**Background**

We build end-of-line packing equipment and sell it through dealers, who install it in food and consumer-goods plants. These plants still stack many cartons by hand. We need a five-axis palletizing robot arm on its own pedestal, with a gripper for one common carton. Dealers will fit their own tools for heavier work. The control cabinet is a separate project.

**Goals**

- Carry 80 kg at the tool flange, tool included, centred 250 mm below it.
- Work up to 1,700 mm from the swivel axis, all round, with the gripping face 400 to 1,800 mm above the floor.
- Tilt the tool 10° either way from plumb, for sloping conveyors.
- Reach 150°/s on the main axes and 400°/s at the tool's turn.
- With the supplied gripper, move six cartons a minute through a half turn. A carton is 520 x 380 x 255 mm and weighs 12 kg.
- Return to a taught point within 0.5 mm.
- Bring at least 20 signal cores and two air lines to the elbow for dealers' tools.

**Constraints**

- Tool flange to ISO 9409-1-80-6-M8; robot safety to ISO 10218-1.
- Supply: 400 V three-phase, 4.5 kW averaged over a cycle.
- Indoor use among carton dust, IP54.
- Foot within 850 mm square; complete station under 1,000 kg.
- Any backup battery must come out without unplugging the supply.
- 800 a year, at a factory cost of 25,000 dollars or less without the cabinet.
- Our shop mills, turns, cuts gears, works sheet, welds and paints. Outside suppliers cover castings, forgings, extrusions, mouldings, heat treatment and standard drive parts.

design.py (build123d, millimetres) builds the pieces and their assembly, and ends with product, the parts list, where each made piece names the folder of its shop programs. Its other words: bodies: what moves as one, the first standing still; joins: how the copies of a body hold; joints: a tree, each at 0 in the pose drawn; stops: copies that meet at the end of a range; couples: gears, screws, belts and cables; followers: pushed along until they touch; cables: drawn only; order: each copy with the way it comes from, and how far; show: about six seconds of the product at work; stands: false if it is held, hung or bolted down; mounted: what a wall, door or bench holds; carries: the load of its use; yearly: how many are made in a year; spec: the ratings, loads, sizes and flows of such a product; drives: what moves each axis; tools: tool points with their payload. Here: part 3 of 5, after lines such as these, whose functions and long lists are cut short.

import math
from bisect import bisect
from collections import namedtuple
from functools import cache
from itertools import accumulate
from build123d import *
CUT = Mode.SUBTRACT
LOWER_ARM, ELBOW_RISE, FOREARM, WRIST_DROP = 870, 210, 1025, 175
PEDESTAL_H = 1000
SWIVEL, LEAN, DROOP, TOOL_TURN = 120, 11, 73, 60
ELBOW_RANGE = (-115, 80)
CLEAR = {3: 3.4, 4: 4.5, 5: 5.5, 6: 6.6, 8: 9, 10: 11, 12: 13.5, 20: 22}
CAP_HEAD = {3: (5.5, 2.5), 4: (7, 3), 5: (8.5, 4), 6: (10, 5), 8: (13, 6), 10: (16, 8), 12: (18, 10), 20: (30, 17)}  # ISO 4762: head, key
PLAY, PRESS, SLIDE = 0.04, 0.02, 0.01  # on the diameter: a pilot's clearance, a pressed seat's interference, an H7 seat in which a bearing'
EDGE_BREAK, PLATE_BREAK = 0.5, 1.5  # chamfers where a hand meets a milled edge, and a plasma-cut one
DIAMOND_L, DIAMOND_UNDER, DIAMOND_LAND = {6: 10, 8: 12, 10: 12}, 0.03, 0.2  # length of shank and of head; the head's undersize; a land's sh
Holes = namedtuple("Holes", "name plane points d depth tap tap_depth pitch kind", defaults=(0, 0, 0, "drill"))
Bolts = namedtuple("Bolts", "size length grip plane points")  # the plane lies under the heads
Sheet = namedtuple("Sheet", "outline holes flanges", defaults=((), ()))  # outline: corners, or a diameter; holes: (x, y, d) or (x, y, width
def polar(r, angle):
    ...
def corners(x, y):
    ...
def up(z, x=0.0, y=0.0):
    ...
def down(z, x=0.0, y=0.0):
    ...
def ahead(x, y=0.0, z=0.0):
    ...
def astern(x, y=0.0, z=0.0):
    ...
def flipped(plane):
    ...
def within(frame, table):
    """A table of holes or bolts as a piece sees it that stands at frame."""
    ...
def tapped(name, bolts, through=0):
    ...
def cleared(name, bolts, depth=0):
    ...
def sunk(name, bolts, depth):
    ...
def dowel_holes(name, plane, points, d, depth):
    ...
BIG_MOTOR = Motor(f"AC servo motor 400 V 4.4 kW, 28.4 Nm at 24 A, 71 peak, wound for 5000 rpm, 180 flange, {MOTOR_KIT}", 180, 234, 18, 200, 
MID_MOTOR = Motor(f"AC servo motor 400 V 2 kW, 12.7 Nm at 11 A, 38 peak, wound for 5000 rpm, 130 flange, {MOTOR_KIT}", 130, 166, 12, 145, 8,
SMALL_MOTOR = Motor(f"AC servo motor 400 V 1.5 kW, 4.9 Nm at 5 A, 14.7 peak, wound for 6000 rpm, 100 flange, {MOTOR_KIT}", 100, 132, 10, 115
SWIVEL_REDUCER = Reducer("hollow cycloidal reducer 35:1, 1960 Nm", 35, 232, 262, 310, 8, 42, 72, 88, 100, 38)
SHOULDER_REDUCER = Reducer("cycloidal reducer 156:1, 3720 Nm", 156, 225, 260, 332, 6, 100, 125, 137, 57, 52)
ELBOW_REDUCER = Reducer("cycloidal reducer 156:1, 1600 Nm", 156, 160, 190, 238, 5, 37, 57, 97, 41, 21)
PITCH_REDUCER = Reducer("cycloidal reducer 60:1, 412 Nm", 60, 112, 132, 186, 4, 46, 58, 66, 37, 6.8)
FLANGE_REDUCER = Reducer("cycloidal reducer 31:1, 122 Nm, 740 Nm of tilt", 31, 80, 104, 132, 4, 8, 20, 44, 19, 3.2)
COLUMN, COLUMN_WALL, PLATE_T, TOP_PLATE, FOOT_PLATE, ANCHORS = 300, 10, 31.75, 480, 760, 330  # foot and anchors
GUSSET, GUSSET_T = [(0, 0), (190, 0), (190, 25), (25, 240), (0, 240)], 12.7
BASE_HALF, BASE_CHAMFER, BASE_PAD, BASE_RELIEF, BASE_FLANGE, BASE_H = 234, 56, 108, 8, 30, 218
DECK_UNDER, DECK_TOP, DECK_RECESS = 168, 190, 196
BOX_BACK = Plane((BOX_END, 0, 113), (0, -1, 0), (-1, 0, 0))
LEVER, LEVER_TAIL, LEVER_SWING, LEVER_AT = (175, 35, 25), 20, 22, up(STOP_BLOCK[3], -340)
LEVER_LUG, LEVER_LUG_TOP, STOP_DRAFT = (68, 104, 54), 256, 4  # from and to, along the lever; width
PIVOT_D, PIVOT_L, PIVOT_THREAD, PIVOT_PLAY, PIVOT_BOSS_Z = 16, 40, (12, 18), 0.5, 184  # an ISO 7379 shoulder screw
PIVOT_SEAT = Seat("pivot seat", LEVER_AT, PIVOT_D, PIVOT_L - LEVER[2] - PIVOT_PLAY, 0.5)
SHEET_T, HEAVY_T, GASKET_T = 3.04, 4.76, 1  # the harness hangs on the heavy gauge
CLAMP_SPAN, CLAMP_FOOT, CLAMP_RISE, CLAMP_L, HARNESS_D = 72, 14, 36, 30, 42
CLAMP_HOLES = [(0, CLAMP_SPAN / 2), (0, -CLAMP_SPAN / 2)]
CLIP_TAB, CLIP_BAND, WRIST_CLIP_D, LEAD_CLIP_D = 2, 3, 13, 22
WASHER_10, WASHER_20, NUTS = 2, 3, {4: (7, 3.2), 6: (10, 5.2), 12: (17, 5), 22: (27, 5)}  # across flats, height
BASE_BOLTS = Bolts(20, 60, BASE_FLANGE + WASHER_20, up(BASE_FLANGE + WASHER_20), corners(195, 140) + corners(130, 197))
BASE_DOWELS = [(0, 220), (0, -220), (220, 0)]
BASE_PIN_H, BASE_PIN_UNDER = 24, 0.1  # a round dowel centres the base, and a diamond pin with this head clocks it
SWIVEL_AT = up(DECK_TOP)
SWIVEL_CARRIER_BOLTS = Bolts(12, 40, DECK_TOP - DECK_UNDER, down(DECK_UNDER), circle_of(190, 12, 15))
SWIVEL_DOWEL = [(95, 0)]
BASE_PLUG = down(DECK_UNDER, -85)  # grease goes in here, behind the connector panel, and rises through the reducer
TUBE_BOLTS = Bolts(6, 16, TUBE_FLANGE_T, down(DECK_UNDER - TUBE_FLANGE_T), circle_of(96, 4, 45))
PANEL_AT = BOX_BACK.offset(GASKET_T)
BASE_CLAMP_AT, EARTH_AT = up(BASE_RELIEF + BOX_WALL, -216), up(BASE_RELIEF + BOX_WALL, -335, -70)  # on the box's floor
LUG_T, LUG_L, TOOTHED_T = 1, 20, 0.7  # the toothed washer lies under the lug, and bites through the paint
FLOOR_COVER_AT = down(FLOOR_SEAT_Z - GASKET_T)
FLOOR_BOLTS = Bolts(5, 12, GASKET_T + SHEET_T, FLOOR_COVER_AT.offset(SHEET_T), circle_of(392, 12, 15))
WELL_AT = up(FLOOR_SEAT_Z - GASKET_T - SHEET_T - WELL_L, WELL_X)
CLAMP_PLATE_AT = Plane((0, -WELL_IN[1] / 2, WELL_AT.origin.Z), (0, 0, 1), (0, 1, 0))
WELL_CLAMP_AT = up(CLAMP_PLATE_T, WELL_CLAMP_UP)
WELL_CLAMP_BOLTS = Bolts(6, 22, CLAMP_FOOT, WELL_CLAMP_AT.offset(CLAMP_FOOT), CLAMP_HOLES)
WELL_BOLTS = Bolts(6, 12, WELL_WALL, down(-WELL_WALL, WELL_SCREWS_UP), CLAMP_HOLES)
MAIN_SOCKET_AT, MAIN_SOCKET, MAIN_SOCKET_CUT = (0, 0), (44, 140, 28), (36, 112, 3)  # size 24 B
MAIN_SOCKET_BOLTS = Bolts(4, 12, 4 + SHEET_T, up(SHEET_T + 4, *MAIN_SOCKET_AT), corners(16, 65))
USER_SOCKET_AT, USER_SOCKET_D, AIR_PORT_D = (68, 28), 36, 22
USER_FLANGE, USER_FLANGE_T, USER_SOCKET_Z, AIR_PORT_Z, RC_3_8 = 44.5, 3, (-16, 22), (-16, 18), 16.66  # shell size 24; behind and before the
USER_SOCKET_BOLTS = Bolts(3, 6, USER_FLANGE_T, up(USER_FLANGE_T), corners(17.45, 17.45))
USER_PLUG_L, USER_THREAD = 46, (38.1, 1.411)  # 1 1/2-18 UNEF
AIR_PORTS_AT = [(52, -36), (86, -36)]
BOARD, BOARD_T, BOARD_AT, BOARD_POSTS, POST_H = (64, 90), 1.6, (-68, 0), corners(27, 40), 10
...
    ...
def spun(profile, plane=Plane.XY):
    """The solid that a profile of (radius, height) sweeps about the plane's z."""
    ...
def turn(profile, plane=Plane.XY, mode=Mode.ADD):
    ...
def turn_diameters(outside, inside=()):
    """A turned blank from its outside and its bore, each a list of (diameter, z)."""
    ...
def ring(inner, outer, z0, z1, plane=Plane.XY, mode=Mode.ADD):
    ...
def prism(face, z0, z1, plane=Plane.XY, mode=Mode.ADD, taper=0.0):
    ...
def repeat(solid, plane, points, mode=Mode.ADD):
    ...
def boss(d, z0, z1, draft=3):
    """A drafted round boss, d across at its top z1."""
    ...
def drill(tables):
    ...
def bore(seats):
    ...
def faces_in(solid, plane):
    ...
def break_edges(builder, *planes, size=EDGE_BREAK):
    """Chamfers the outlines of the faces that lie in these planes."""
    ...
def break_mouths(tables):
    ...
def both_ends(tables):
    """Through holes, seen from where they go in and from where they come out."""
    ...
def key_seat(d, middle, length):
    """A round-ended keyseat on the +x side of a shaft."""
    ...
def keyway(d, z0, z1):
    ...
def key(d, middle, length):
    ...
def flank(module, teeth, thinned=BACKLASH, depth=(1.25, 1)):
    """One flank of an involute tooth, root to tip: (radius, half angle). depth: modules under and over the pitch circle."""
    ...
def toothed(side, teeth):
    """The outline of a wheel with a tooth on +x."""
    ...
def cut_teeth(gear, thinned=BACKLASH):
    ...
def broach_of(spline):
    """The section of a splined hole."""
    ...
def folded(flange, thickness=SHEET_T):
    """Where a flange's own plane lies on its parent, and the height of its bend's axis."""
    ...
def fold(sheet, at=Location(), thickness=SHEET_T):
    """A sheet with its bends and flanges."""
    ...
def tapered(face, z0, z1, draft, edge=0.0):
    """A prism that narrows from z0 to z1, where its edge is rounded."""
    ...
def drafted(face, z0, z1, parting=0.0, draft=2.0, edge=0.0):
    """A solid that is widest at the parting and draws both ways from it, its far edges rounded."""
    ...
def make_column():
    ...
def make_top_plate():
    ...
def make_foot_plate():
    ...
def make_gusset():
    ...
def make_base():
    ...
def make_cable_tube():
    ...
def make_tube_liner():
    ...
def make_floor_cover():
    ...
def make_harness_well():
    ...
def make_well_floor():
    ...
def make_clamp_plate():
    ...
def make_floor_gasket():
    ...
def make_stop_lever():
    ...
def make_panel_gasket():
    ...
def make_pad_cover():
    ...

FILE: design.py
def make_turret_bracket():
    with BuildPart() as bracket:
        fold(TURRET_BRACKET, thickness=HEAVY_T)
    return bracket.part


# ------------------------------------------------------------------ lower arm
@cache
def arm_body():
    with BuildPart() as arm:
        add(body(ARM_ROWS, **ARM_ENDS))
        prism(sketch(ELBOW_SLOPE), -150, 150, Plane.XZ, CUT)
        turn(ELBOW_BOSS, up(0, LOWER_ARM))
        turn(ELBOW_DISH, up(0, LOWER_ARM), CUT)
        turn(SHOULDER_DISH, mode=CUT)
        near, far, width, inner = ARM_STOP
        prism(oblong(far - near, width, 4, (near + far) / 2), inner, 110)
        add(tapered(oblong(*POST, LOWER_ARM - POST_OUT), *POST_Z, STOP_DRAFT))
        add(tapered(oblong(44, 44, 10, LOWER_ARM - 122), POST_Z[0], 138, STOP_DRAFT))  # ties the post to the boss
        for x, z in GUARD_PADS:
            prism(oblong(GUARD_PAD[0] + 4, GUARD_PAD[1] + 4, 10, x), z - 22, z, taper=5)
        for x in ARM_LUGS_X:  # seats for the zero marks
            add(drafted(oblong(*ARM_LUG, x, ARM_LUG_Y), *ARM_LUG_Z, ARM_PARTING, 4))
    return arm.part


@cache
def arm_room():
    with BuildPart() as room:
        add(body(ARM_ROOM_ROWS, start=(16, "flat"), end=(16, "flat"), draft=2))
        turn(SHOULDER_HUB, mode=CUT)
        turn(ELBOW_HUB, up(0, LOWER_ARM), CUT)
        repeat(boss(ARM_CORE_HOLE_D, 80, 200, 2), Plane.XY, [(x, 0) for x in ARM_CORE_HOLES])
    return room.part


def make_lower_arm():
    with BuildPart() as arm:
        add(arm_body())
        add(arm_room(), mode=CUT)
        turn(SHOULDER_CUP, mode=CUT)
        turn(ELBOW_CUP, up(0, LOWER_ARM), CUT)
        bore(ARM_SEATS)
        break_edges(arm, *[up(z) for z in (LOWER_GUARD_Z, UPPER_GUARD_Z)])
        drill(ARM_HOLES)
        break_mouths(ARM_COUNTERBORES)
    return arm.part


def make_lower_guard():
    with BuildPart() as plate:
        fold(LOWER_GUARD)
    return plate.part


def make_upper_guard():
    with BuildPart() as plate:
        fold(UPPER_GUARD)
    return plate.part


# ------------------------------------------------------------------ elbow
def side_bosses(bolts):
    return [tuple(bolts.plane.from_local_coords(p))[:2] for p in bolts.points]


def web_pocket():
    return tapered(sketch(WEB_POCKET), WEB_FACES[0] - 1, WEB_FLOOR, 2)


@cache
def elbow_body():
    with BuildPart() as housing:
        add(body(CASE_ROWS, at=up(0, 0, ELBOW_RISE)))
        turn(DRUM)
        add(drafted(sketch(WEB), *WEB_FACES, draft=3, edge=9))
        for way, end in zip((-1, 1), ELBOW_RANGE):
            add(Rot(0, 0, 270 + end + way * OVERRUN) * drafted(sketch([(x, way * y, *r) for x, y, *r in ELBOW_LUG]), *ELBOW_LUG_Z, draft=STOP_DRAFT))
        repeat(boss(20, 0, SIDE_BOSS_Z), Plane.XY, side_bosses(GUIDE_BOLTS) + side_bosses(OUTRIGGER_BOLTS))
        repeat(boss(20, 0, -SIDE_BOSS_Z), Plane.XY, side_bosses(USER_BRACKET_BOLTS))
        turn(DRUM_POCKET, mode=CUT)
        add(web_pocket(), mode=CUT)
        start, across = NECK_FLATS
        for way in (1, -1):
            prism(sketch([(start, way * across / 2), (CASE_FRONT + 1, way * across / 2), (CASE_FRONT + 1, way * 90), (start - 30, way * 90)]), -ELBOW_RISE - 50, 50 - ELBOW_RISE, Plane.XZ, CUT)
    return housing.part


@cache
def elbow_room():
    with BuildPart() as room:
        prism(oblong(*CASE_ROOM), 0, CASE_BACK - CASE_WALL_X, MOTOR_PLATE_AT)
        turn(CASE_HOLLOW, ahead(0, ELBOW_RISE))
    return room.part


def make_elbow_housing():
    with BuildPart() as housing:
        add(elbow_body())
        add(elbow_room(), mode=CUT)
        bore(ELBOW_SEATS)
        drill(ELBOW_HOLES)
    return housing.part


def make_motor_plate():
    with BuildPart() as plate:
        prism(oblong(*MOTOR_PLATE), 0, MOTOR_PLATE_T)
        bore(MOTOR_PILOTS + PINION_HOLES)
        for face in SPIGOT_ENDS:
            o_groove(WRIST_O_RING, face)
        drill(MOTOR_PLATE_HOLES)
    return plate.part


def make_elbow_guide():
    with BuildPart() as guide:
        fold(ELBOW_GUIDE, thickness=HEAVY_T)
        drill(GUIDE_HOLES)
    return guide.part


def make_guide_horn():
    with BuildPart() as horn:
        fold(GUIDE_HORN, thickness=HEAVY_T)
    return horn.part


def make_shield_pad():
    with BuildPart() as pad:
        fold(SHIELD_PAD, thickness=SHIELD_PAD_T)
        drill(SHIELD_PAD_HOLES)
    return pad.part


def make_outrigger():
    with BuildPart() as outrigger:
        fold(OUTRIGGER, thickness=HEAVY_T)
    return outrigger.part


def make_harness_hood():
    with BuildPart() as hood:
        fold(HOOD, thickness=HEAVY_T)
    return hood.part


USER_FACE = flipped(Plane(folded(USER_BRACKET.flanges[0])[0]))  # it looks along the forearm
USER_SOCKET_ON, *USER_PORTS_ON = (Plane(USER_FACE.location * Pos(x, -y)) for x, y in (USER_SOCKET, *USER_PORTS))
USER_BRACKET_HOLES = [placed(USER_SOCKET_ON, tapped("socket screws", USER_SOCKET_BOLTS, SHEET_T))]


def make_user_bracket():
    with BuildPart() as bracket:
        fold(USER_BRACKET)
        drill(USER_BRACKET_HOLES)
    return bracket.part

# ------------------------------------------------------------------ wrist drive
def make_wrist_pinion():
    with BuildPart() as pinion:
        turn_diameters(WRIST_PINION_OUT, plain_bore(SMALL_MOTOR.shaft, 0, WRIST_PINION.z1))
        keyway(SMALL_MOTOR.shaft, 0, WRIST_PINION.z1)
        cut_teeth(WRIST_PINION)
    return pinion.part


def chamfered(d, z0, z1, edge=0.5):
    return [(d - 2 * edge, z0), (d, z0 + abs(edge)), (d, z1 - abs(edge)), (d - 2 * edge, z1)]


def plain_bore(d, z0, z1):
    return chamfered(d, z0, z1, -0.5)


def wheel_blank(gear):
    return chamfered(gear.module * (gear.teeth + 2), gear.z0, gear.z1)


def keyed_wheel(gear, d, outside):
    turn_diameters(outside, plain_bore(d, outside[0][1], gear.z1))
    keyway(d, outside[0][1], gear.z1)
    cut_teeth(gear)


def make_tube_wheel():
    with BuildPart() as wheel:
        keyed_wheel(TUBE_WHEEL, 28, wheel_blank(TUBE_WHEEL))
    return wheel.part


def make_shaft_wheel():
    with BuildPart() as wheel:
        keyed_wheel(SHAFT_WHEEL, 12, wheel_blank(SHAFT_WHEEL))
    return wheel.part


def make_side_gear():
    with BuildPart() as wheel:
        keyed_wheel(SIDE_GEAR, 12, SIDE_GEAR_OUT)
    return wheel.part


def groove(table, outside=0.0):
    z, width, d = table
    ring(*((d, outside + 2) if outside else (0, d)), z, z + width, mode=CUT)


def make_tube_stub():
    with BuildPart() as stub:
        turn_diameters(TUBE_STUB_OUT, TUBE_STUB_IN)
        groove(STUB_CLIP, 45)
        groove(INNER_CLIP)
        groove(TUBE_NECK, 38)
        cut_teeth(TUBE_SPLINE, SPLINE_PLAY)
        key_seat(28, *STUB_KEY)
    return stub.part


def make_shaft_stub():
    with BuildPart() as stub:
        turn_diameters(SHAFT_STUB_OUT)
        groove(SHAFT_CLIP, 15)
        groove(SHAFT_NECK, 16)
        cut_teeth(SHAFT_SPLINE, SPLINE_PLAY)
        key_seat(12, *SHAFT_KEY)
    return stub.part


STUB_SPAN = FOREARM - REAR_STUB_AT.origin.X
DRIVE_TUBE_Z, DRIVE_SHAFT_Z = ((z + END_FLOAT / 2, STUB_SPAN - z - END_FLOAT / 2) for z in (TUBE_SHOULDER, SHAFT_SHOULDER))


def broached_ends(ends, spline):
    return (ends[0], spline.z1 + 2), (STUB_SPAN - spline.z1 - 2, ends[1])


def splined_tube(size, ends, mouth, spline):
    """Its mouths are countersunk, and the ends of the stubs' teeth chamfered, so that they find each other."""
    d, wall = size
    turn_diameters([(d, z) for z in ends], chamfered(d - 2 * wall, *ends, d / 2 - wall - mouth / 2))
    for z0, z1 in broached_ends(ends, spline):
        prism(broach_of(spline), z0, z1, mode=CUT)


def make_drive_tube():
    with BuildPart() as tube:
        splined_tube(DRIVE_TUBE, DRIVE_TUBE_Z, TUBE_MOUTH, TUBE_SPLINE)
    return tube.part


def make_drive_shaft():
    with BuildPart() as shaft:
        splined_tube(DRIVE_SHAFT, DRIVE_SHAFT_Z, SHAFT_MOUTH, SHAFT_SPLINE)
    return shaft.part


SIDE_GEAR_BOLT = Bolts(5, 12, END_WASHER[2] + 0.5, up(SIDE_GEAR.z1 + END_WASHER[2]), [(0, 0)])
CROSS_SHAFT_HOLES = [tapped("end screw", SIDE_GEAR_BOLT)]


def make_cross_shaft():
    with BuildPart() as shaft:
        turn_diameters(CROSS_SHAFT_OUT)
        key_seat(12, *SHAFT_KEY)
        key_seat(12, *SIDE_KEY)
        drill(CROSS_SHAFT_HOLES)
    return shaft.part


def make_bearing_sleeve():
    with BuildPart() as sleeve:
        turn_diameters(SLEEVE_OUT, SLEEVE_IN)
        drill(SLEEVE_HOLES)
    return sleeve.part


def make_lower_sleeve():
    with BuildPart() as sleeve:
        turn_diameters(LOWER_SLEEVE_OUT, SLEEVE_IN)
        drill(LOWER_SLEEVE_HOLES)
    return sleeve.part


def make_bearing_spacer():
    with BuildPart() as spacer:
        turn_diameters(SPACER_OUT, [(SPACER_BORE, SPACER_OUT[k][1]) for k in (0, -1)])
    return spacer.part


# ------------------------------------------------------------------ forearm and wrist
@cache
def forearm_body():
    with BuildPart() as forearm:
        turn(FOREARM_SKIN, ahead(0))
        turn([(0, -HEAD_HALF), (HEAD_R - 1.5, -HEAD_HALF), (HEAD_R, 0), (HEAD_R - 1.5, HEAD_HALF), (0, HEAD_HALF)], up(0, FOREARM))
        ring(0, FOREARM_PILOT - SPIGOT_PLAY, CASE_FRONT - 5, CASE_FRONT, ahead(0))
        for x in BOX_PADS:
            add(drafted(sketch([(x - BOX_PAD[0] / 2, 20), (x + BOX_PAD[0] / 2, 20), (x + BOX_PAD[0] / 2, BOX_PAD_Y + 5), (x - BOX_PAD[0] / 2, BOX_PAD_Y + 5)]), -BOX_PAD[1] / 2, BOX_PAD[1] / 2))
            prism(oblong(2 * BOX_PAD[0], 10, 0, x, BOX_PAD_Y + 5), -BOX_PAD[1], BOX_PAD[1], mode=CUT)
    return forearm.part


def make_forearm():
    with BuildPart() as forearm:
        add(forearm_body())
        break_edges(forearm, astern(CASE_FRONT))
        turn(FOREARM_ROOM, ahead(0), CUT)
        for side in ROOT_SIDES:
            repeat(Solid.extrude(oblong(*ROOT_POCKET), (0, 0, ROOT_POCKET_H)), side, ROOT_POCKETS, CUT)
        bore(FOREARM_SEATS)
        drill(FOREARM_HOLES)
    return forearm.part


def side_room():
    return (disc(2 * SIDE_ROOM_R) + disc(2 * SIDE_ROOM_R, 0, -CROSS_DROP) + oblong(SIDE_WAIST, CROSS_DROP, 0, 0, -CROSS_DROP / 2)).faces()[0]


def roofed(outline, z, rise):
    """A prism from the side cover's seat up to z, its top drafted both ways from the parting."""
    roof = sketch([(0, z), (-120, z + rise), (-120, SIDE_OUT), (120, SIDE_OUT), (120, z + rise)])
    return Solid.extrude(up(SIDE_OUT) * sketch(outline), (0, 0, 160)) & Solid.extrude(Plane.XZ.offset(-100) * roof, (0, -250, 0))


@cache
def wrist_body():
    with BuildPart() as wrist:
        add(body(YOKE_ROWS, at=YOKE_AT))
        turn(RING)
        on_ring = lambda edge: all(abs(math.hypot((edge @ t).X, (edge @ t).Y) - WRIST_R) < 0.05 for t in (0.2, 0.5, 0.8))
        fillet(wrist.edges().filter_by(GeomType.BSPLINE).filter_by(on_ring), YOKE_BLEND)
        add(roofed(FORK_GAP, RING_IN - 1, 3), mode=CUT)
        add(roofed(SIDE_CASE, SIDE_IN + 1, -3))
    return wrist.part


def make_wrist_body():
    with BuildPart() as wrist:
        add(wrist_body())
        break_edges(wrist, up(RING_OUT), down(SIDE_OUT))
        chamfer(faces_in(wrist.part, WRIST_UNDER)[0].edges().filter_by(GeomType.BSPLINE), EDGE_BREAK)
        prism(side_room(), SIDE_OUT, SIDE_FLOOR, mode=CUT)
        bore(WRIST_SEATS)
        drill(WRIST_HOLES)
    return wrist.part


def make_pitch_cover():
    with BuildPart() as cover:
        turn_diameters(PITCH_COVER_OUT, PITCH_COVER_IN + [(9, PITCH_COVER_OUT[-1][1])])
        drill(PITCH_COVER_HOLES)
    return cover.part


SIDE_COVER_CUT = Sheet(SIDE_COVER, screw_holes(SIDE_COVER_BOLTS))
SIDE_GASKET_CUT = Sheet(SIDE_COVER, [*SIDE_COVER_CUT.holes, (0, -CROSS_DROP / 2, 76, CROSS_DROP + 88, 26)])


def make_side_cover():
    with BuildPart() as cover:
        fold(SIDE_COVER_CUT, thickness=SIDE_COVER_T)
    return cover.part


def make_side_gasket():
    with BuildPart() as gasket:
        fold(SIDE_GASKET_CUT, thickness=GASKET_T)
    return gasket.part


def make_tool_flange():
    with BuildPart() as flange:
        turn_diameters(TOOL_FLANGE_OUT)
        bore(TOOL_FLANGE_SEATS)
        drill(TOOL_FLANGE_HOLES)
    return flange.part


# ------------------------------------------------------------------ gripper
def make_gripper_adapter():
    with BuildPart() as adapter:
        turn_diameters(ADAPTER_OUT)
        drill(ADAPTER_HOLES)
    return adapter.part


def tray_body():
    with BuildPart() as tray:
        fold(GRIPPER_TRAY)
    return tray.part


def make_gripper_tray():
    with BuildPart() as tray:
        add(tray_body())
        break_edges(tray, TRAY_RIM)
    return tray.part


GRIP_PLATE_CUT = Sheet(GRIP_PLATE, screw_holes(GRIPPER_BOLTS))


def make_gripper_plate():
    with BuildPart() as plate:
        fold(GRIP_PLATE_CUT, thickness=GRIP_PLATE_T)
        break_edges(plate, up(GRIP_PLATE_T), down(0))
        drill(GRIP_PLATE_HOLES)
        break_mouths(both_ends(GRIP_PLATE_HOLES))
    return plate.part


def make_box_bracket():
    with BuildPart() as bracket:
        fold(BOX_BRACKET, thickness=BOX_BRACKET_T)
        drill(BOX_BRACKET_HOLES)
    return bracket.part


@cache
def make_cap_screw(size, length):
    head, socket = CAP_HEAD[size]
    with BuildPart() as screw:
        turn([(0, -length), (size / 2 - 0.5, -length), (size / 2, 0.5 - length), (size / 2, 0), (head / 2, 0), (head / 2, 0.9 * size), (0.44 * head, size), (0, size)])
        prism(hexagon(socket), 0.45 * size, size, mode=CUT)
    return screw.part


@cache
def make_set_screw(size, length):
    with BuildPart() as screw:
        turn_diameters([(0.76 * size, -length), (size, 0.12 * size - length), (size, 0)])
        prism(hexagon(size / 2), -0.39 * length, 0, mode=CUT)
    return screw.part


@cache
def make_ring(inner, outer, width):
    with BuildPart() as part:
        ring(inner, outer, 0, width)
    return part.part


@cache
def make_dowel(d, length):
    with BuildPart() as pin:
        turn_diameters([(0.8 * d, 0), (d, 0.1 * d), (d, length - 0.1 * d), (0.8 * d, length)])
    return pin.part


@cache
def make_diamond_pin(d, height=0, under=DIAMOND_UNDER):
    """Its round p6 shank lies under z = 0. Its head is relieved towards +x and -x, and bears on two lands."""
    length, height, shank, head, land = DIAMOND_L[d], height or DIAMOND_L[d], d + PRESS, d - under, DIAMOND_LAND * d
    with BuildPart() as pin:
        turn_diameters([(0.8 * d, -length), (shank, 0.1 * d - length), (shank, 0), (head, 0), (head, height - 0.2 * d), (0.8 * d, height)])
        crown = math.sqrt(head ** 2 - land ** 2) / 2
        for s in (1, -1):
            flank = [(s * land / 2, d), (s * land / 2, crown), (s * 0.35 * d, 0), (s * land / 2, -crown), (s * land / 2, -d)]
            prism(sketch([*flank, (s * d, -d), (s * d, d)]), 0, height, mode=CUT)
    return pin.part


@cache
def make_key(d, middle, length):
    with BuildPart() as part:
        key(d, middle, length)
    return part.part


@cache
def make_bearing_ring(size, outer):
    d, big, width, _ = BEARINGS[size]
    race = d + 0.3 * (big - d)
    with BuildPart() as part:
        if outer:
            turn_diameters(chamfered(big, 0, width, 0.3), [(big - 0.3 * (big - d), 0), (big - 0.3 * (big - d), width)])
            ring(race + 0.04, big - 1, 0.3, width - 0.3)
            ring(race - 1.2, big, 0.35 * width, 0.65 * width)
        else:
            turn_diameters([(race, 0), (race, width)], chamfered(d, 0, width, -0.3))
            ring(race - 1.24, big, 0.35 * width - 0.02, 0.65 * width + 0.02, mode=CUT)
    return part.part


@cache
def make_circlip(inner, outer, thickness):
    with BuildPart() as clip:
        ring(inner, outer, 0, thickness)
        prism(oblong(outer, 0.14 * outer, 0, -outer / 2), 0, thickness, mode=CUT)
    return clip.part


@cache
def make_lip_seal(shaft, outer, width):
    r, big = shaft / 2, outer / 2
    with BuildPart() as seal:
        turn([(big, 0), (big, width), (r + 1, width), (r + 1, 0.5 * width), (r - 0.1, 0.25 * width), (r + 2.5, 0.15 * width), (r + 2.5, width - 1.5), (big - 1.5, width - 1.5), (big - 1.5, 0)])
    return seal.part


@cache
def make_grease_plug():
    with BuildPart() as plug:
        turn_diameters([(10, -8), (10, 0), (15, 0), (15, 3)])
        prism(hexagon(5), -2, 3, mode=CUT)
    return plug.part


@cache
def make_taper_plug():
    with BuildPart() as plug:
        ring(0, 10, -11, -3)
        prism(hexagon(5), -7, -3, mode=CUT)
    return plug.part


@cache
def make_stop_pad():
    with BuildPart() as pad:
        turn_diameters([(6, -12), (6, 0), (25, 0), (24, 7), (20, STOP_PAD_H)])
    return pad.part


def make_pivot_screw():
    """z = 0 is the step that seats."""
    size, length = PIVOT_THREAD
    with BuildPart() as screw:
        turn_diameters([(size - 1, -length), (size, 0.5 - length), (size, 0), (PIVOT_D - PLAY, 0), (PIVOT_D - PLAY, PIVOT_L), (24, PIVOT_L), (24, PIVOT_L + 10), (22, PIVOT_L + 11)])
        prism(hexagon(8), PIVOT_L + 5, PIVOT_L + 11, mode=CUT)
    return screw.part


def make_neck_seal():
    """z = 0 is its collar's underside. It is split, and closes round the lines."""
    with BuildPart() as seal:
        turn_diameters([(NECK_BORE - 2, -NECK_SEAL_T), (NECK_BORE + 2.6, 4 - NECK_SEAL_T), (NECK_BORE + 2.6, 0), (82, 0), (82, 2), (80, 3)])
        for d, p in NECK_LINES:
            prism(disc(d, *p), -NECK_SEAL_T, 3, mode=CUT)
    return seal.part


@cache
def make_mitre_gear(table):
    """Straight teeth that run to the apex at the origin, one of them on +x."""
    module, teeth, face, front, back, hole, hub = table
    pitch, stretch = module * teeth / 2, math.sqrt(2)
    cone = pitch * stretch
    on_cone = lambda h, scale=1: ((pitch + h / stretch) * scale, (pitch - h / stretch) * scale)
    side = [(on_cone(r - cone), a * stretch) for r, a in flank(module, teeth * stretch)][-5::2]
    side = [(on_cone(-1.25 * module), side[0][1])] * (teeth < 25) + side
    toe = 1 - face / cone
    with BuildPart() as gear:
        loft([Pos(0, 0, z) * toothed([(r / h * z, a) for (r, h), a in side], teeth) for z in (0.5 * pitch, 1.3 * pitch)], ruled=True)
        rim = [on_cone(-1.8 * module, toe), on_cone(module + 0.2, toe), on_cone(module + 0.2), on_cone(-2.4 * module)]
        turn([(0, front), (hole / 2 + 3.5, front), *rim, (0, rim[-1][1])], mode=Mode.INTERSECT)
        ring(0, hub * 0.9, rim[-1][1] - 1, back)
        ring(0, hole, 0, back, mode=CUT)
        keyway(hole, 0, back)
    return gear.part


# A servo motor: the flange's face is z = 0 and the shaft points to +z; the plugs are on +x.
def motor_plugs(motor):
    """Where the power and the encoder lead leave."""
    return (motor.square / 2 + 38, 0, -motor.stator + 30), (motor.encoder / 2 + 24, 0, -motor.stator - motor.brake - motor.cap / 2)


@cache
def make_motor_stator(motor):
    waist = motor.pcd - 2 * motor.screw - 4
    with BuildPart() as stator:
        prism(sketch(cornered(motor.square, motor.corner)), -motor.plate, 0)
        prism(sketch([(*p, 6) for p in cornered(motor.square - 2, waist)]), -motor.stator, -motor.plate)
        turn_diameters([(motor.pilot - PLAY, 0), (motor.pilot - PLAY, SPIGOT_H - 1), (motor.pilot - 1.5, SPIGOT_H)])
        x, _, z = motor_plugs(motor)[0]
        prism(oblong(44, 44, 4), motor.square / 2 - 4, x - 24, ahead(0, 0, z))
        ring(0, 32, x - 24, x, ahead(0, 0, z))
        ring(0, 0.56 * motor.square + 1, 20 - motor.stator, -motor.plate - 12, mode=CUT)
        ring(0, motor.shaft + 6.1, -motor.stator, SPIGOT_H, mode=CUT)
        if motor in O_RINGS:
            o_groove(O_RINGS[motor], Plane.XY)
        drill([cleared("flange screws", motor_bolts(motor, Plane.XY, 0))])
    return stator.part


@cache
def make_motor_rotor(motor):
    tail = -motor.stator - motor.brake
    with BuildPart() as rotor:
        core, journal = 0.56 * motor.square, motor.shaft + 6
        turn_diameters([(0.6 * motor.encoder, tail - 12), (0.6 * motor.encoder, tail - 10), (10, tail - 10), (10, tail + 22), (0.6 * motor.square, tail + 22), (0.6 * motor.square, tail + 28), (journal, tail + 28),
                        (journal, 20.2 - motor.stator), (core, 20.2 - motor.stator), (core, -motor.plate - 12.2), (journal, -motor.plate - 12.2), (journal, motor.collar),
                        (motor.shaft - PRESS, motor.collar), (motor.shaft - PRESS, motor.reach - 1.5), (motor.shaft - 2, motor.reach - 0.5)])  # encoder disc, brake disc, magnets, shaft
        key(motor.shaft, 0.5 * (motor.collar + motor.reach) - 3, 0.65 * (motor.reach - motor.collar))
        if bolt := MOTOR_END_BOLTS.get(motor):
            drill([tapped("shaft end", bolt)])
    return rotor.part


@cache
def make_motor_brake(motor):
    tail = -motor.stator - motor.brake
    with BuildPart() as brake:
        prism(sketch([(*p, 6) for p in cornered(motor.square - 8, motor.pcd - 2 * motor.screw - 6)]), tail, -motor.stator)
        ring(0, 0.6 * motor.square + 2, tail + 21.8, tail + 28.2, mode=CUT)
        ring(0, motor.shaft + 8, tail + 22, -motor.stator, mode=CUT)
        ring(0, 12, tail, tail + 22, mode=CUT)
    return brake.part


@cache
def make_motor_encoder(motor):
    tail, r = -motor.stator - motor.brake, motor.encoder / 2
    with BuildPart() as encoder:
        turn([(r, tail), (r - 1, tail - motor.cap, 6), (0, tail - motor.cap), (0, tail - 13), (r - 4, tail - 13), (r - 4, tail)])
        x, _, z = motor_plugs(motor)[1]
        ring(0, 22, r - 3, x, ahead(0, 0, z))
    return encoder.part


O_CORD, O_GROOVE, O_RINGS, WRIST_O_RING = 2, (2.8, 1.55), {BIG_MOTOR: 120, MID_MOTOR: 115}, 60
SWIVEL_PINION_BOLT = Bolts(8, 90, 69.5, up(148), [(0, 0)])
WRIST_PINION_BOLT = Bolts(6, 16, END_WASHER[2] + 0.5, up(SMALL_MOTOR.reach + END_WASHER[2]), [(0, 0)])
MOTOR_END_BOLTS = {BIG_MOTOR: SWIVEL_PINION_BOLT, SMALL_MOTOR: WRIST_PINION_BOLT}


def groove_bore(bore_d):
    return bore_d + O_CORD - O_GROOVE[0]


def o_groove(bore_d, face):
    """It squeezes the cord by 22 % and is 72 % full."""
    ring(groove_bore(bore_d), groove_bore(bore_d) + 2 * O_GROOVE[0], -O_GROOVE[1], 0, face, CUT)


def case_o_rings(reducer):
    """The ring's bore, and the faces of the case's flange that carry one."""
    return reducer.body + 4, [up(reducer.flange1), down(reducer.flange0)][:1 + (reducer is PITCH_REDUCER)]


@cache
def make_o_ring(bore_d):
    with BuildPart() as o_ring:
        Torus(bore_d / 2 + O_CORD / 2, O_CORD / 2)
    return o_ring.part


# A cycloidal reducer: the carrier's face is z = 0, and the body lies towards +z.
SHOULDER_REDUCER_AT = flipped(SHOULDER_AT.offset(SHOULDER_SEAT))  # on the turret
ELBOW_REDUCER_AT = down(ELBOW_SEAT)  # on the elbow housing
PITCH_REDUCER_AT = up(HEAD_HALF)  # on the wrist body
CARRIER_ON_ARM = down(SHOULDER_SEAT), down(ELBOW_SEAT, LOWER_ARM)
CARRIER_ON_FLANGE = up(FLANGE_T - 2)


def grease_way(reducer, carrier, port):
    """The bore of a crankshaft, which the grease port of the base or the lower arm meets."""
    return Holes("grease way", up(reducer.end), [tuple(carrier.to_local_coords(port.origin))[:2]], 12, reducer.end, kind="through")


CASE_HOLES = {
    SWIVEL_REDUCER: [within(SWIVEL_AT, cleared("case", SWIVEL_CASE_BOLTS))],
    SHOULDER_REDUCER: [within(SHOULDER_REDUCER_AT, cleared("case", SHOULDER_CASE_BOLTS))],
    ELBOW_REDUCER: [within(ELBOW_REDUCER_AT, cleared("case", ELBOW_CASE_BOLTS))],
    PITCH_REDUCER: [within(PITCH_REDUCER_AT, cleared("case", PITCH_CASE_BOLTS))],
    FLANGE_REDUCER: [within(FLANGE_REDUCER_AT, cleared("case", FLANGE_CASE_BOLTS))],
}
CARRIER_HOLES = {
    SWIVEL_REDUCER: [within(SWIVEL_AT, tapped("carrier", SWIVEL_CARRIER_BOLTS)), dowel_holes("dowel", down(0), SWIVEL_DOWEL, 10.02, 13), grease_way(SWIVEL_REDUCER, SWIVEL_AT, BASE_PLUG)],
    SHOULDER_REDUCER: [within(CARRIER_ON_ARM[0], h) for h in (tapped("carrier", SHOULDER_CARRIER_BOLTS), dowel_holes("dowel", up(SHOULDER_SEAT), [(x, -y) for x, y in SHOULDER_DOWEL], 10.02, 13))]
                      + [grease_way(SHOULDER_REDUCER, CARRIER_ON_ARM[0], ARM_PLUGS[0])],
    ELBOW_REDUCER: [within(CARRIER_ON_ARM[1], h) for h in (tapped("carrier", ELBOW_CARRIER_BOLTS), dowel_holes("dowel", up(ELBOW_SEAT, LOWER_ARM), [(x, -y) for x, y in ELBOW_DOWEL], 10.02, 13))]
                   + [grease_way(ELBOW_REDUCER, CARRIER_ON_ARM[1], ARM_PLUGS[1])],
    PITCH_REDUCER: [within(PITCH_AT, h) for h in (cleared("carrier", PITCH_CARRIER_BOLTS), sunk("heads", PITCH_CARRIER_BOLTS, 10))] + [dowel_holes("dowel", down(0), [(x, -y) for x, y in PITCH_DOWEL], 8.02, 13)],
    FLANGE_REDUCER: [within(CARRIER_ON_FLANGE, tapped("carrier", FLANGE_BOLTS)), dowel_holes("dowel", down(0), FLANGE_DOWEL, 6.02, 11)],
}
CENTRE_GEAR_AT = up(CENTRE_GEAR_Z - DECK_TOP)
INPUT_HOLES = [placed(CENTRE_GEAR_AT, tapped("centre gear", CENTRE_GEAR_BOLTS))]


def main_bearing(reducer):
    """Bore, outside and width of the two main bearings, and where they lie."""
    width = max(round(0.15 * reducer.end), 10)
    return reducer.carrier, reducer.body - round(0.04 * reducer.body), width, (reducer.start + width // 2 + 1, reducer.end - width - 2)


def input_race(reducer, play=0.0):
    """Where the input gear's own bearing holds it in the carrier."""
    return 0.4 * reducer.end - play, 0.52 * reducer.end + play

@cache
def make_reducer_case(reducer):
    _, outer, width, (near, far) = main_bearing(reducer)
    r, inner = (reducer.body - PLAY) / 2, reducer.carrier / 2
    with BuildPart() as case:
        turn([(outer / 2, reducer.start), (r - 1, reducer.start), (r, reducer.start + 1), (r, reducer.flange0), (reducer.flange / 2, reducer.flange0, 1), (reducer.flange / 2, reducer.flange1, 1), (r, reducer.flange1),
              (r, reducer.end - 1), (r - 1, reducer.end), (outer / 2, reducer.end), (outer / 2, far), (inner + 0.5, far), (inner + 0.5, near + width), (outer / 2, near + width)])  # the pin ring lies between the bearings
        if reducer is PITCH_REDUCER:
            prism((oblong(30, 2 * r) & disc(2 * r - 2)).faces()[0], reducer.end - 0.5, reducer.end + 1.5)
        bore_d, faces = case_o_rings(reducer)
        for face in faces:
            o_groove(bore_d, face)
        drill(CASE_HOLES[reducer])
    return case.part


@cache
def make_reducer_carrier(reducer):
    _, _, width, (near, far) = main_bearing(reducer)
    middle = (near + width + far) / 2
    with BuildPart() as carrier:
        turn_diameters([(reducer.carrier - 1.5, 0), (reducer.carrier - PLAY, 0.7), (reducer.carrier - PLAY, reducer.end - 1)], [(reducer.bore, 0), (reducer.bore, reducer.end - 1)])
        for z in (near + width + 1, middle, far - 1):  # the two cycloid discs
            ring(0.9 * reducer.carrier, reducer.body, z - 0.5, z + 0.5, mode=CUT)
        ring(0, reducer.bore + 6.2, *input_race(reducer, 0.05), mode=CUT)
        if reducer is SWIVEL_REDUCER:
            ring(0, 150, reducer.end - 11, reducer.end, mode=CUT)
        if reducer is PITCH_REDUCER:
            ring(50, PITCH_PILOT - PLAY, -4, 0)
        if reducer is FLANGE_REDUCER:
            o_groove(FLANGE_O_RING, down(0))
        drill(CARRIER_HOLES[reducer])
    return carrier.part


@cache
def make_main_bearing(reducer):
    d, outer, width, _ = main_bearing(reducer)
    return make_ring(d, outer, width)


@cache
def make_reducer_seal(reducer):
    d, outer, _, (near, _) = main_bearing(reducer)
    return make_ring(d, outer, near - reducer.start - 0.5)


@cache
def make_reducer_input(reducer):
    """The input gear, its teeth left out: a sleeve for the centre gear, a socket for a motor, or a keyed stub for a mitre gear."""
    d = reducer.bore - 0.1
    with BuildPart() as gear:
        if reducer is SWIVEL_REDUCER:
            top = CENTRE_GEAR_AT.origin.Z
            turn_diameters([(d, 30), (d, reducer.end - 10), (148, reducer.end - 10), (148, top), (90 - PLAY, top), (90 - PLAY, top + 3)], [(74, 30), (74, top + 3)])
            drill(INPUT_HOLES)
        elif reducer in MOTOR_OF:
            motor, flange = MOTOR_OF[reducer]
            turn_diameters([(d, 0.3 * reducer.end), (d, flange - motor.collar)])
            ring(0, motor.shaft, flange - motor.reach - 2, flange, mode=CUT)
            keyway(motor.shaft, flange - motor.reach - 2, flange)
        elif reducer is PITCH_REDUCER:
            turn_diameters([(28 + PRESS, BIG_MITRE[3] - HEAD_HALF), (28 + PRESS, 0), (d, 0), (d, reducer.end - 1)])
            key(28, STUB_KEY[0] - HEAD_HALF, STUB_KEY[1])
        else:
            apex = WRIST_DROP - CROSS_DROP - FLANGE_T + 2
            turn_diameters([(d, 6), (d, apex - SMALL_MITRE[4]), (12 + PRESS, apex - SMALL_MITRE[4]), (12 + PRESS, apex - SMALL_MITRE[3])])
            key(12, apex - SHAFT_KEY[0], SHAFT_KEY[1])
        ring(d - 2, reducer.bore + 6, *input_race(reducer))
    return gear.part


MOTOR_OF = {SHOULDER_REDUCER: (BIG_MOTOR, SHOULDER_SEAT - CHEEK_BACK), ELBOW_REDUCER: (MID_MOTOR, ELBOW_SEAT - DRUM_FLOOR)}


@cache
def make_harness_clamp():
    """A saddle clamp whose ribbed liner grips the harness, which runs along x."""
    with BuildPart() as clamp:
        prism(oblong(CLAMP_L, CLAMP_SPAN + 18, 4), 0, CLAMP_FOOT)
        half = HARNESS_D / 2 + 5
        prism(sketch([(-half, 0), (half, 0), (half, CLAMP_RISE + half, 22), (-half, CLAMP_RISE + half, 22)]), -CLAMP_L / 2, CLAMP_L / 2, Plane.YZ)
        ring(0, HARNESS_D, -20, 20, ahead(0, 0, CLAMP_RISE), CUT)
        drill([Holes("screws", up(CLAMP_FOOT), CLAMP_HOLES, CLEAR[6], CLAMP_FOOT, kind="through")])
    return clamp.part


def in_clip(d, x=0.0):
    return x, d / 2 + 14, d / 2 + CLIP_BAND


@cache
def make_clip(d, screw):
    """A rubber-lined loop clip; its screw stands on the origin, and the line runs along x."""
    _, y, z = in_clip(d)
    with BuildPart() as clip:
        prism(sketch([(-8, -8, 5), (8, -8, 5), (8, y), (-8, y)]), 0, CLIP_TAB)
        ring(0, d + 2 * CLIP_BAND - 0.2, -8, 8, ahead(0, y, z))
        ring(0, d, -8, 8, ahead(0, y, z), CUT)
        ring(0, CLEAR[screw], 0, CLIP_TAB, mode=CUT)
    return clip.part


def make_main_socket():
    width, height, proud = MAIN_SOCKET
    with BuildPart() as socket:
        prism(oblong(width, height, 4), 0, 4)
        prism(oblong(width - 4, height - 22, 4), 4, proud)
        prism(oblong(MAIN_SOCKET_CUT[0] - 2, MAIN_SOCKET_CUT[1] - 2, 3), -22, 0)
        prism(oblong(width - 10, height - 28, 2), 10, proud, mode=CUT)
        drill([Holes("screws", up(4), MAIN_SOCKET_BOLTS.points, CLEAR[4], 4, kind="through")])
    return socket.part


@cache
def make_user_socket():
    behind, proud = USER_SOCKET_Z
    with BuildPart() as socket:
        prism(oblong(USER_FLANGE, USER_FLANGE, 4), 0, USER_FLANGE_T)
        ring(0, USER_SOCKET_D - 1, behind, 0)
        ring(0, USER_THREAD[0], USER_FLANGE_T, proud)
        ring(0, USER_SOCKET_D - 6, proud - 10, proud, mode=CUT)
        drill([cleared("screws", USER_SOCKET_BOLTS)])
    return socket.part


def make_user_plug():
    """It stands on the socket's mouth; its coupling ring screws onto the shell."""
    with BuildPart() as plug:
        turn_diameters([(44, -12), (44, 8), (32, 10), (32, 26), (18, 36), (18, USER_PLUG_L)])
        ring(USER_SOCKET_D - 6.2, USER_THREAD[0], -12, 0, mode=CUT)
        ring(0, USER_SOCKET_D - 1, -12, -10, mode=CUT)
    return plug.part


def make_socket_cap():
    """It closes the base's user socket until the cabinet's lead, which is left out, takes its place."""
    with BuildPart() as cap:
        turn_diameters([(42, -12), (42, 1), (40, 2)])
        ring(0, USER_THREAD[0], -12, 0, mode=CUT)
    return cap.part


@cache
def make_air_port():
    """Its thread passes a panel at z = 0 and takes a nut behind it; each end is tapped Rc 3/8."""
    d, (behind, proud) = AIR_PORT_D, AIR_PORT_Z
    with BuildPart() as port:
        turn_diameters([(d, behind), (d, 0), (d + 7, 0), (d + 7, 4), (d - 1, 4), (d - 1, proud)], [(RC_3_8, behind), (RC_3_8, behind + 11), (10, behind + 11), (10, proud - 11), (RC_3_8, proud - 11), (RC_3_8, proud)])
    return port.part


def outlet(angle):
    """A push-in outlet of the distributor."""
    return Plane((*polar(15, angle), -14), z_dir=(*polar(1, angle), 0))


OUTLETS = [outlet(a) for a in (90, 150, 210, 270, 330)]


def make_distributor():
    with BuildPart() as distributor:
        prism(hexagon(30), -24, 0)
        ring(0, RC_3_8, 0, 9)
        ring(0, 9, -19, 9, mode=CUT)
        for plane in OUTLETS:
            ring(0, 6, -12, 0, plane, CUT)
    return distributor.part


@cache
def make_nut(d):
    across_flats, height = NUTS[d]
    with BuildPart() as nut:
        prism(hexagon(across_flats), 0, height)
        ring(0, d, 0, height, mode=CUT)
    return nut.part


@cache
def make_spacer(size, length):
    """A hexagon pillar, its stud downward and its top tapped."""
    with BuildPart() as pillar:
        prism(hexagon(2 * size), 0, length)
        ring(0, size, -size, 0)
        ring(0, size, length - 2.5 * size, length, mode=CUT)
    return pillar.part


def make_valve_box():
    length, width, height = VALVE_BOX
    with BuildPart() as box:
        prism(oblong(length, width, 10), 0, height)
        prism(oblong(length - 2 * VALVE_BOX_WALL, width - 2 * VALVE_BOX_WALL, 7), VALVE_BOX_WALL, height, mode=CUT)
        repeat(spun(rectangle(0, 1, 7, height)), Plane.XY, LID_BOLTS.points)
        drill([tapped("lid", LID_BOLTS), cleared("feet", BOX_BOLTS), cleared("ejector", EJECTOR_BOLTS), *GLAND_HOLES])
    return box.part


def make_valve_box_lid():
    length, width, height = VALVE_BOX
    with BuildPart() as lid:
        prism(oblong(length, width, 10), height, height + VALVE_LID_H)
        fillet(lid.faces().sort_by(Axis.Z)[-1].edges(), 6)
        prism(oblong(length - 2 * VALVE_BOX_WALL, width - 2 * VALVE_BOX_WALL, 7), height, height + VALVE_LID_H - 4, mode=CUT)
        repeat(spun(rectangle(0, height, 7, height + VALVE_LID_H - 4)), Plane.XY, LID_BOLTS.points)
        drill([cleared("screws", LID_BOLTS), Holes("heads", up(height + VALVE_LID_H), LID_BOLTS.points, 8, VALVE_LID_H - LID_BOLTS.grip, kind="flat")])
    return lid.part


LID_BOLTS = Bolts(4, 25, 16, up(VALVE_BOX[2] + 16), corners(VALVE_BOX[0] / 2 - 9, VALVE_BOX[1] / 2 - 9))
BOX_BOLTS = Bolts(5, 12, VALVE_BOX_WALL, up(VALVE_BOX_WALL), BOX_POSTS)
EJECTOR_BOLTS = Bolts(4, 10, VALVE_BOX_WALL, down(0), [(40, 0), (-40, 0)])
GLANDS_AT = [astern(-VALVE_BOX[0] / 2, 22, 32), astern(-VALVE_BOX[0] / 2, -22, 32), ahead(VALVE_BOX[0] / 2, 22, 32), ahead(VALVE_BOX[0] / 2, -22, 32)]
SILENCER_AT = Plane((30, VALVE_BOX[1] / 2, 28), (1, 0, 0), (0, 1, 0))
GLAND_HOLES = [Holes("gland", p, [(0, 0)], 12.2, VALVE_BOX_WALL, kind="through") for p in (*GLANDS_AT, SILENCER_AT)]


def make_ejector():
    with BuildPart() as ejector:
        prism(oblong(130, 60, 3), VALVE_BOX_WALL, 46)
        prism(oblong(50, 40, 2, -30), 46, 66)
        drill([tapped("screws", EJECTOR_BOLTS)])
    return ejector.part


def make_silencer():  # lets the ejector's exhaust out of the box
    with BuildPart() as silencer:
        turn_diameters([(12, -8), (12, 0), (17, 0), (17, 4), (15, 4), (13, 18)])
        ring(0, 8, -8, 15, mode=CUT)
    return silencer.part


@cache
def make_gland():
    with BuildPart() as gland:
        ring(6.5, 12, -8, 0)
        prism(hexagon(15), 0, 3.5)
        turn_diameters([(12, 3.5), (12, 5.5), (16.7, 5.5), (16.7, 16), (12, 22)])
        ring(0, 6.5, 0, 22, mode=CUT)
    return gland.part


@cache
def make_suction_cup():
    """z = 0 is the face that bears on the gripper plate."""
    lip = CUP_Z - GRIP_PLATE_Z
    with BuildPart() as cup:
        ring(0, 12, 0, CUP_STUD)
        prism(hexagon(19), -8, 0)
        turn([(0, -8), (7, -8), (7, lip + 56), (12, lip + 56), (12, lip + 24), (16, lip + 20), (18, lip + 10), (CUP_D / 2, lip + 2), (CUP_D / 2, lip), (CUP_D / 2 - 3, lip), (3, lip + 8), (3, lip + 50), (0, lip + 50)])
        ring(0, 6, 0, 13, Plane((0, 0, lip + CUP_PORT), z_dir=(0, -1, 0)), CUT)
    return cup.part


def make_earth_lug():
    with BuildPart() as lug:
        ring(6.4, 12, 0, LUG_T)
        prism(oblong(6, LUG_L - 4, 0, 0, LUG_L / 2 + 2), 0, LUG_T)
        ring(3.6, 5.6, LUG_L - 8, LUG_L, Plane((0, 0, 3), z_dir=(0, 1, 0)))
    return lug.part


def make_vacuum_switch():
    with BuildPart() as switch:
        turn_diameters([(AIR_PORT_D, AIR_PORT_Z[0]), (AIR_PORT_D, 0), (29, 0), (29, 4), (21, 4), (21, 24)])
        prism(oblong(44, 32, 3), 24, 60)
        ring(0, 6, AIR_PORT_Z[0], 20, mode=CUT)
    return switch.part


def make_carton():
    with BuildPart() as carton:
        prism(oblong(*CARTON[:2], 3), -CARTON[2], 0)
        prism(oblong(CARTON[0], 3), -1.5, 0, mode=CUT)  # the seam of its flaps
    return carton.part


# ------------------------------------------------------------------ the links in the pose
def at(plane):
    return plane.location


def spin(angle):
    return Rot(0, 0, angle)


def meshed(phase, teeth, mate, line):
    """The turn of a wheel that lies in the direction line from a wheel turned by phase."""
    return line + 180 + 180 / mate - (phase - line) * teeth / mate


TURRET = Pos(0, 0, PEDESTAL_H)
BASE = TURRET * spin(-SWIVEL)
ARM = TURRET * at(SHOULDER_AT) * spin(90 - LEAN)
ELBOW = ARM * Pos(LOWER_ARM, 0, 0) * spin(LEAN - 90 - DROOP)
FORE = ELBOW * Pos(0, ELBOW_RISE, 0)
WRIST = FORE * Pos(FOREARM, 0, 0) * spin(DROOP)
TOOL = WRIST * at(TOOL_AT) * spin(TOOL_TURN)
PANEL_ON = BASE * at(PANEL_AT)
HATCH_ON, LEVER_ON = PANEL_ON * at(HATCH_AT), BASE * at(LEVER_AT)
BOARD_ON = HATCH_ON * Pos(0, 0, -POST_H) * Rot(0, 180, 0)
BOX_ON = FORE * at(BOX_BRACKET_AT) * Pos(0, 0, BOX_BRACKET_T + BOX_RISE)
USER_SOCKETS = PANEL_ON * Pos(*USER_SOCKET_AT, SHEET_T), ELBOW * at(USER_BRACKET_AT) * at(USER_SOCKET_ON)
SOCKET_CAP, USER_PLUG = (p * Pos(0, 0, USER_SOCKET_Z[1]) for p in USER_SOCKETS)
TRAY_ON = TOOL * Pos(0, 0, -ADAPTER_T - SHEET_T)

AIR_PORTS = [*[PANEL_ON * Pos(*p, SHEET_T) for p in AIR_PORTS_AT], *[ELBOW * at(USER_BRACKET_AT) * at(p) for p in USER_PORTS_ON], TRAY_ON * Pos(*HOSE_PORT_AT, SHEET_T)]
SWITCH_ON, DISTRIBUTOR_ON = TRAY_ON * Pos(*SWITCH_AT, SHEET_T), AIR_PORTS[-1] * Pos(0, 0, AIR_PORT_Z[0])
CUPS_ON = [TOOL * Pos(x, y, GRIP_PLATE_Z) * spin(180 * (y < 0)) for x, y in CUPS]
OUTRIGGER_ON = ELBOW * at(OUTRIGGER_AT)
SHIELD_ON = OUTRIGGER_ON * folded(OUTRIGGER.flanges[0], HEAVY_T)[0] * folded(OUTRIGGER.flanges[0].flanges[0], HEAVY_T)[0]
CLIPS = [OUTRIGGER_ON * folded(OUTRIGGER.flanges[0], HEAVY_T)[0] * Pos(*OUTRIGGER_CLIP, HEAVY_T) * spin(90), ELBOW * at(HOOD_AT) * folded(HOOD.flanges[0], HEAVY_T)[0] * Pos(*HOOD_CLIP) * Rot(180, 0, 0) * spin(150)]
CLIP_SCREWS_ON = CLIPS[0], CLIPS[1] * Pos(0, 0, CLIP_TAB - HEAVY_T) * Rot(180, 0, 0)  # the hood's has its head on top
WRIST_CLIP, LEAD_CLIPS = WRIST * at(WRIST_CLIP_AT), [TURRET * at(p) for p in LEAD_CLIPS_AT]
TAPER_PLUGS = [*[ELBOW * at(p) for p in ELBOW_PLUGS], FORE * at(HEAD_PLUG), *[WRIST * at(p) for p in WRIST_PLUGS]]

# motors, with their plugs turned towards the harness
S_MOTOR = TURRET * at(SWIVEL_MOTOR_AT) * spin(-90)
L_MOTOR = TURRET * at(SHOULDER_MOTOR_AT) * spin(-90)
U_MOTOR = ELBOW * at(ELBOW_MOTOR_AT) * spin(180)
B_MOTOR, T_MOTOR = (ELBOW * at(p) * spin(-90) for p in (PITCH_MOTOR_AT, FLANGE_MOTOR_AT))
S_CASE, L_CASE, U_CASE = TURRET * at(SWIVEL_AT), TURRET * at(SHOULDER_REDUCER_AT), ELBOW * at(ELBOW_REDUCER_AT)
B_CASE, T_CASE = WRIST * at(PITCH_REDUCER_AT), WRIST * at(FLANGE_REDUCER_AT)

# shafts, each turned so that its teeth mesh
CENTRE = TURRET * Pos(0, 0, CENTRE_GEAR_Z) * spin(TOWER_ANGLE)
S_ROTOR = TURRET * at(SWIVEL_MOTOR_AT) * spin(180 / SWIVEL_PINION.teeth)
L_ROTOR, U_ROTOR = TURRET * at(SHOULDER_MOTOR_AT), ELBOW * at(ELBOW_MOTOR_AT)
B_ROTOR, T_ROTOR = (ELBOW * at(p) * spin(180 / WRIST_PINION.teeth) for p in (PITCH_MOTOR_AT, FLANGE_MOTOR_AT))
REAR, FRONT = ELBOW * at(REAR_STUB_AT), FORE * at(FRONT_STUB_AT)
B_INPUT = FORE * Pos(FOREARM, 0, 0) * spin(180 / BIG_MITRE[1])
LOWER_TURN = meshed(180 / SMALL_MITRE[1] - (90 - DROOP), SIDE_GEAR.teeth, SIDE_GEAR.teeth, 0)
UPPER = FORE * at(down(0, FOREARM)) * spin(180 / SMALL_MITRE[1])
LOWER = WRIST * at(LOWER_SLEEVE_AT) * spin(90 + LOWER_TURN)
T_INPUT = WRIST * at(Plane((0, -CROSS_DROP, 0), (0, 0, -1), (0, -1, 0))) * spin(180 / SMALL_MITRE[1] - LOWER_TURN)
SLEEVES = FORE * at(TRUNNION_AT), WRIST * at(LOWER_SLEEVE_AT)
CLAMP_PLATE_ON = BASE * at(CLAMP_PLATE_AT)
CLAMPS = [TURRET * at(TURRET_CLAMP_AT), *[ARM * Pos(x, 0, z + SHEET_T) for x, z in GUARD_PADS[::2]], BASE * at(BASE_CLAMP_AT), CLAMP_PLATE_ON * at(WELL_CLAMP_AT)]


def screws(frame, *tables):
    return [frame * at(b.plane) * Pos(*p) * make_cap_screw(b.size, b.length) for b in tables for p in b.points]


def nuts(frame, bolts):
    return [frame * at(flipped(bolts.plane).offset(bolts.grip)) * Pos(x, -y) * make_nut(bolts.size) for x, y in bolts.points]


def o_rings(frame, bore_d, faces=(Plane.XY,)):
    return [frame * at(face) * Pos(0, 0, O_CORD / 2 - O_GROOVE[1]) * make_o_ring(bore_d) for face in faces]


def dowels(frame, plane, points, d, length, sunk_by):
    return [frame * at(plane) * Pos(*p, -sunk_by) * make_dowel(d, length) for p in points]


def diamond_pins(frame, plane, points, d, centre=(0, 0), **head):
    """Each pin's relief points to the centre, where the pilot or the round dowel stands."""
    return [frame * at(plane) * Pos(x, y) * spin(math.degrees(math.atan2(y - centre[1], x - centre[0]))) * make_diamond_pin(d, **head) for x, y in points]


def bearings(size, outer, frames, heights):
    return [f * Pos(0, 0, z) * make_bearing_ring(size, outer) for f in frames for z in heights]


def main_bearings(frame, reducer):
    return [frame * Pos(0, 0, z) * make_main_bearing(reducer) for z in main_bearing(reducer)[3]]


def reducer_seal(frame, reducer):
    return frame * Pos(0, 0, reducer.start) * make_reducer_seal(reducer)


if __name__ == "__main__":
    gusset, pad_cover, pinion, side_gear = make_gusset(), make_pad_cover(), make_wrist_pinion(), make_side_gear()
    tube_stub, shaft_stub, cross_shaft, spacer = make_tube_stub(), make_shaft_stub(), make_cross_shaft(), make_bearing_spacer()
    plugs = [*[TURRET * at(p) for p in SWIVEL_PLUGS + SHOULDER_PLUGS], *[ARM * at(p) for p in ARM_PLUGS], WRIST * at(PITCH_COVER_AT) * at(PITCH_COVER_PLUG), BASE * at(BASE_PLUG)]
    assembly = Compound(children=[
        spin(-SWIVEL) * make_foot_plate(),  # Foot plate-1
        spin(-SWIVEL) * Pos(0, 0, PLATE_T) * make_column(),  # Column-1
        *[spin(a - SWIVEL) * Pos(COLUMN / 2, GUSSET_T / 2, PLATE_T) * Rot(90, 0, 0) * gusset for a in (0, 90, 180, 270)],  # Gusset
        BASE * make_top_plate(),  # Top plate-1
        *dowels(BASE, up(0), BASE_DOWELS[:1], 8, 40, 16),  # Base dowel
        *diamond_pins(BASE, up(0), BASE_DOWELS[1:2], 8, BASE_DOWELS[0], height=BASE_PIN_H, under=BASE_PIN_UNDER),  # Base diamond pin
        BASE * make_base(),  # Base-1
        *[BASE * Pos(*p, BASE_FLANGE) * make_ring(21, 37, WASHER_20) for p in BASE_BOLTS.points],  # Base washer
        *screws(BASE, BASE_BOLTS),  # Base bolt
        BASE * at(CABLE_TUBE_AT) * make_cable_tube(),  # Cable tube-1
        *screws(BASE, TUBE_BOLTS),  # Cable tube screw
        BASE * at(CABLE_TUBE_AT) * make_tube_liner(),  # Tube liner-1
        BASE * at(FLOOR_COVER_AT.offset(-GASKET_T)) * make_floor_gasket(),  # Floor gasket-1
        BASE * at(FLOOR_COVER_AT) * make_floor_cover(),  # Floor cover-1
        *screws(BASE, FLOOR_BOLTS),  # Floor cover screw
        BASE * at(WELL_AT) * make_harness_well(),  # Harness well-1
        BASE * at(WELL_AT.offset(-SHEET_T)) * make_well_floor(),  # Well floor-1
        CLAMP_PLATE_ON * make_clamp_plate(),  # Clamp plate-1
        *screws(CLAMP_PLATE_ON, WELL_CLAMP_BOLTS),  # Well clamp screw
        *screws(CLAMP_PLATE_ON, WELL_BOLTS),  # Well screw, thread lock
        LEVER_ON * make_stop_lever(),  # Stop lever-1
        LEVER_ON * Pos(0, 0, -PIVOT_SEAT.depth) * make_pivot_screw(),  # Pivot screw-1
        BASE * at(BOX_BACK) * make_panel_gasket(),  # Panel gasket-1
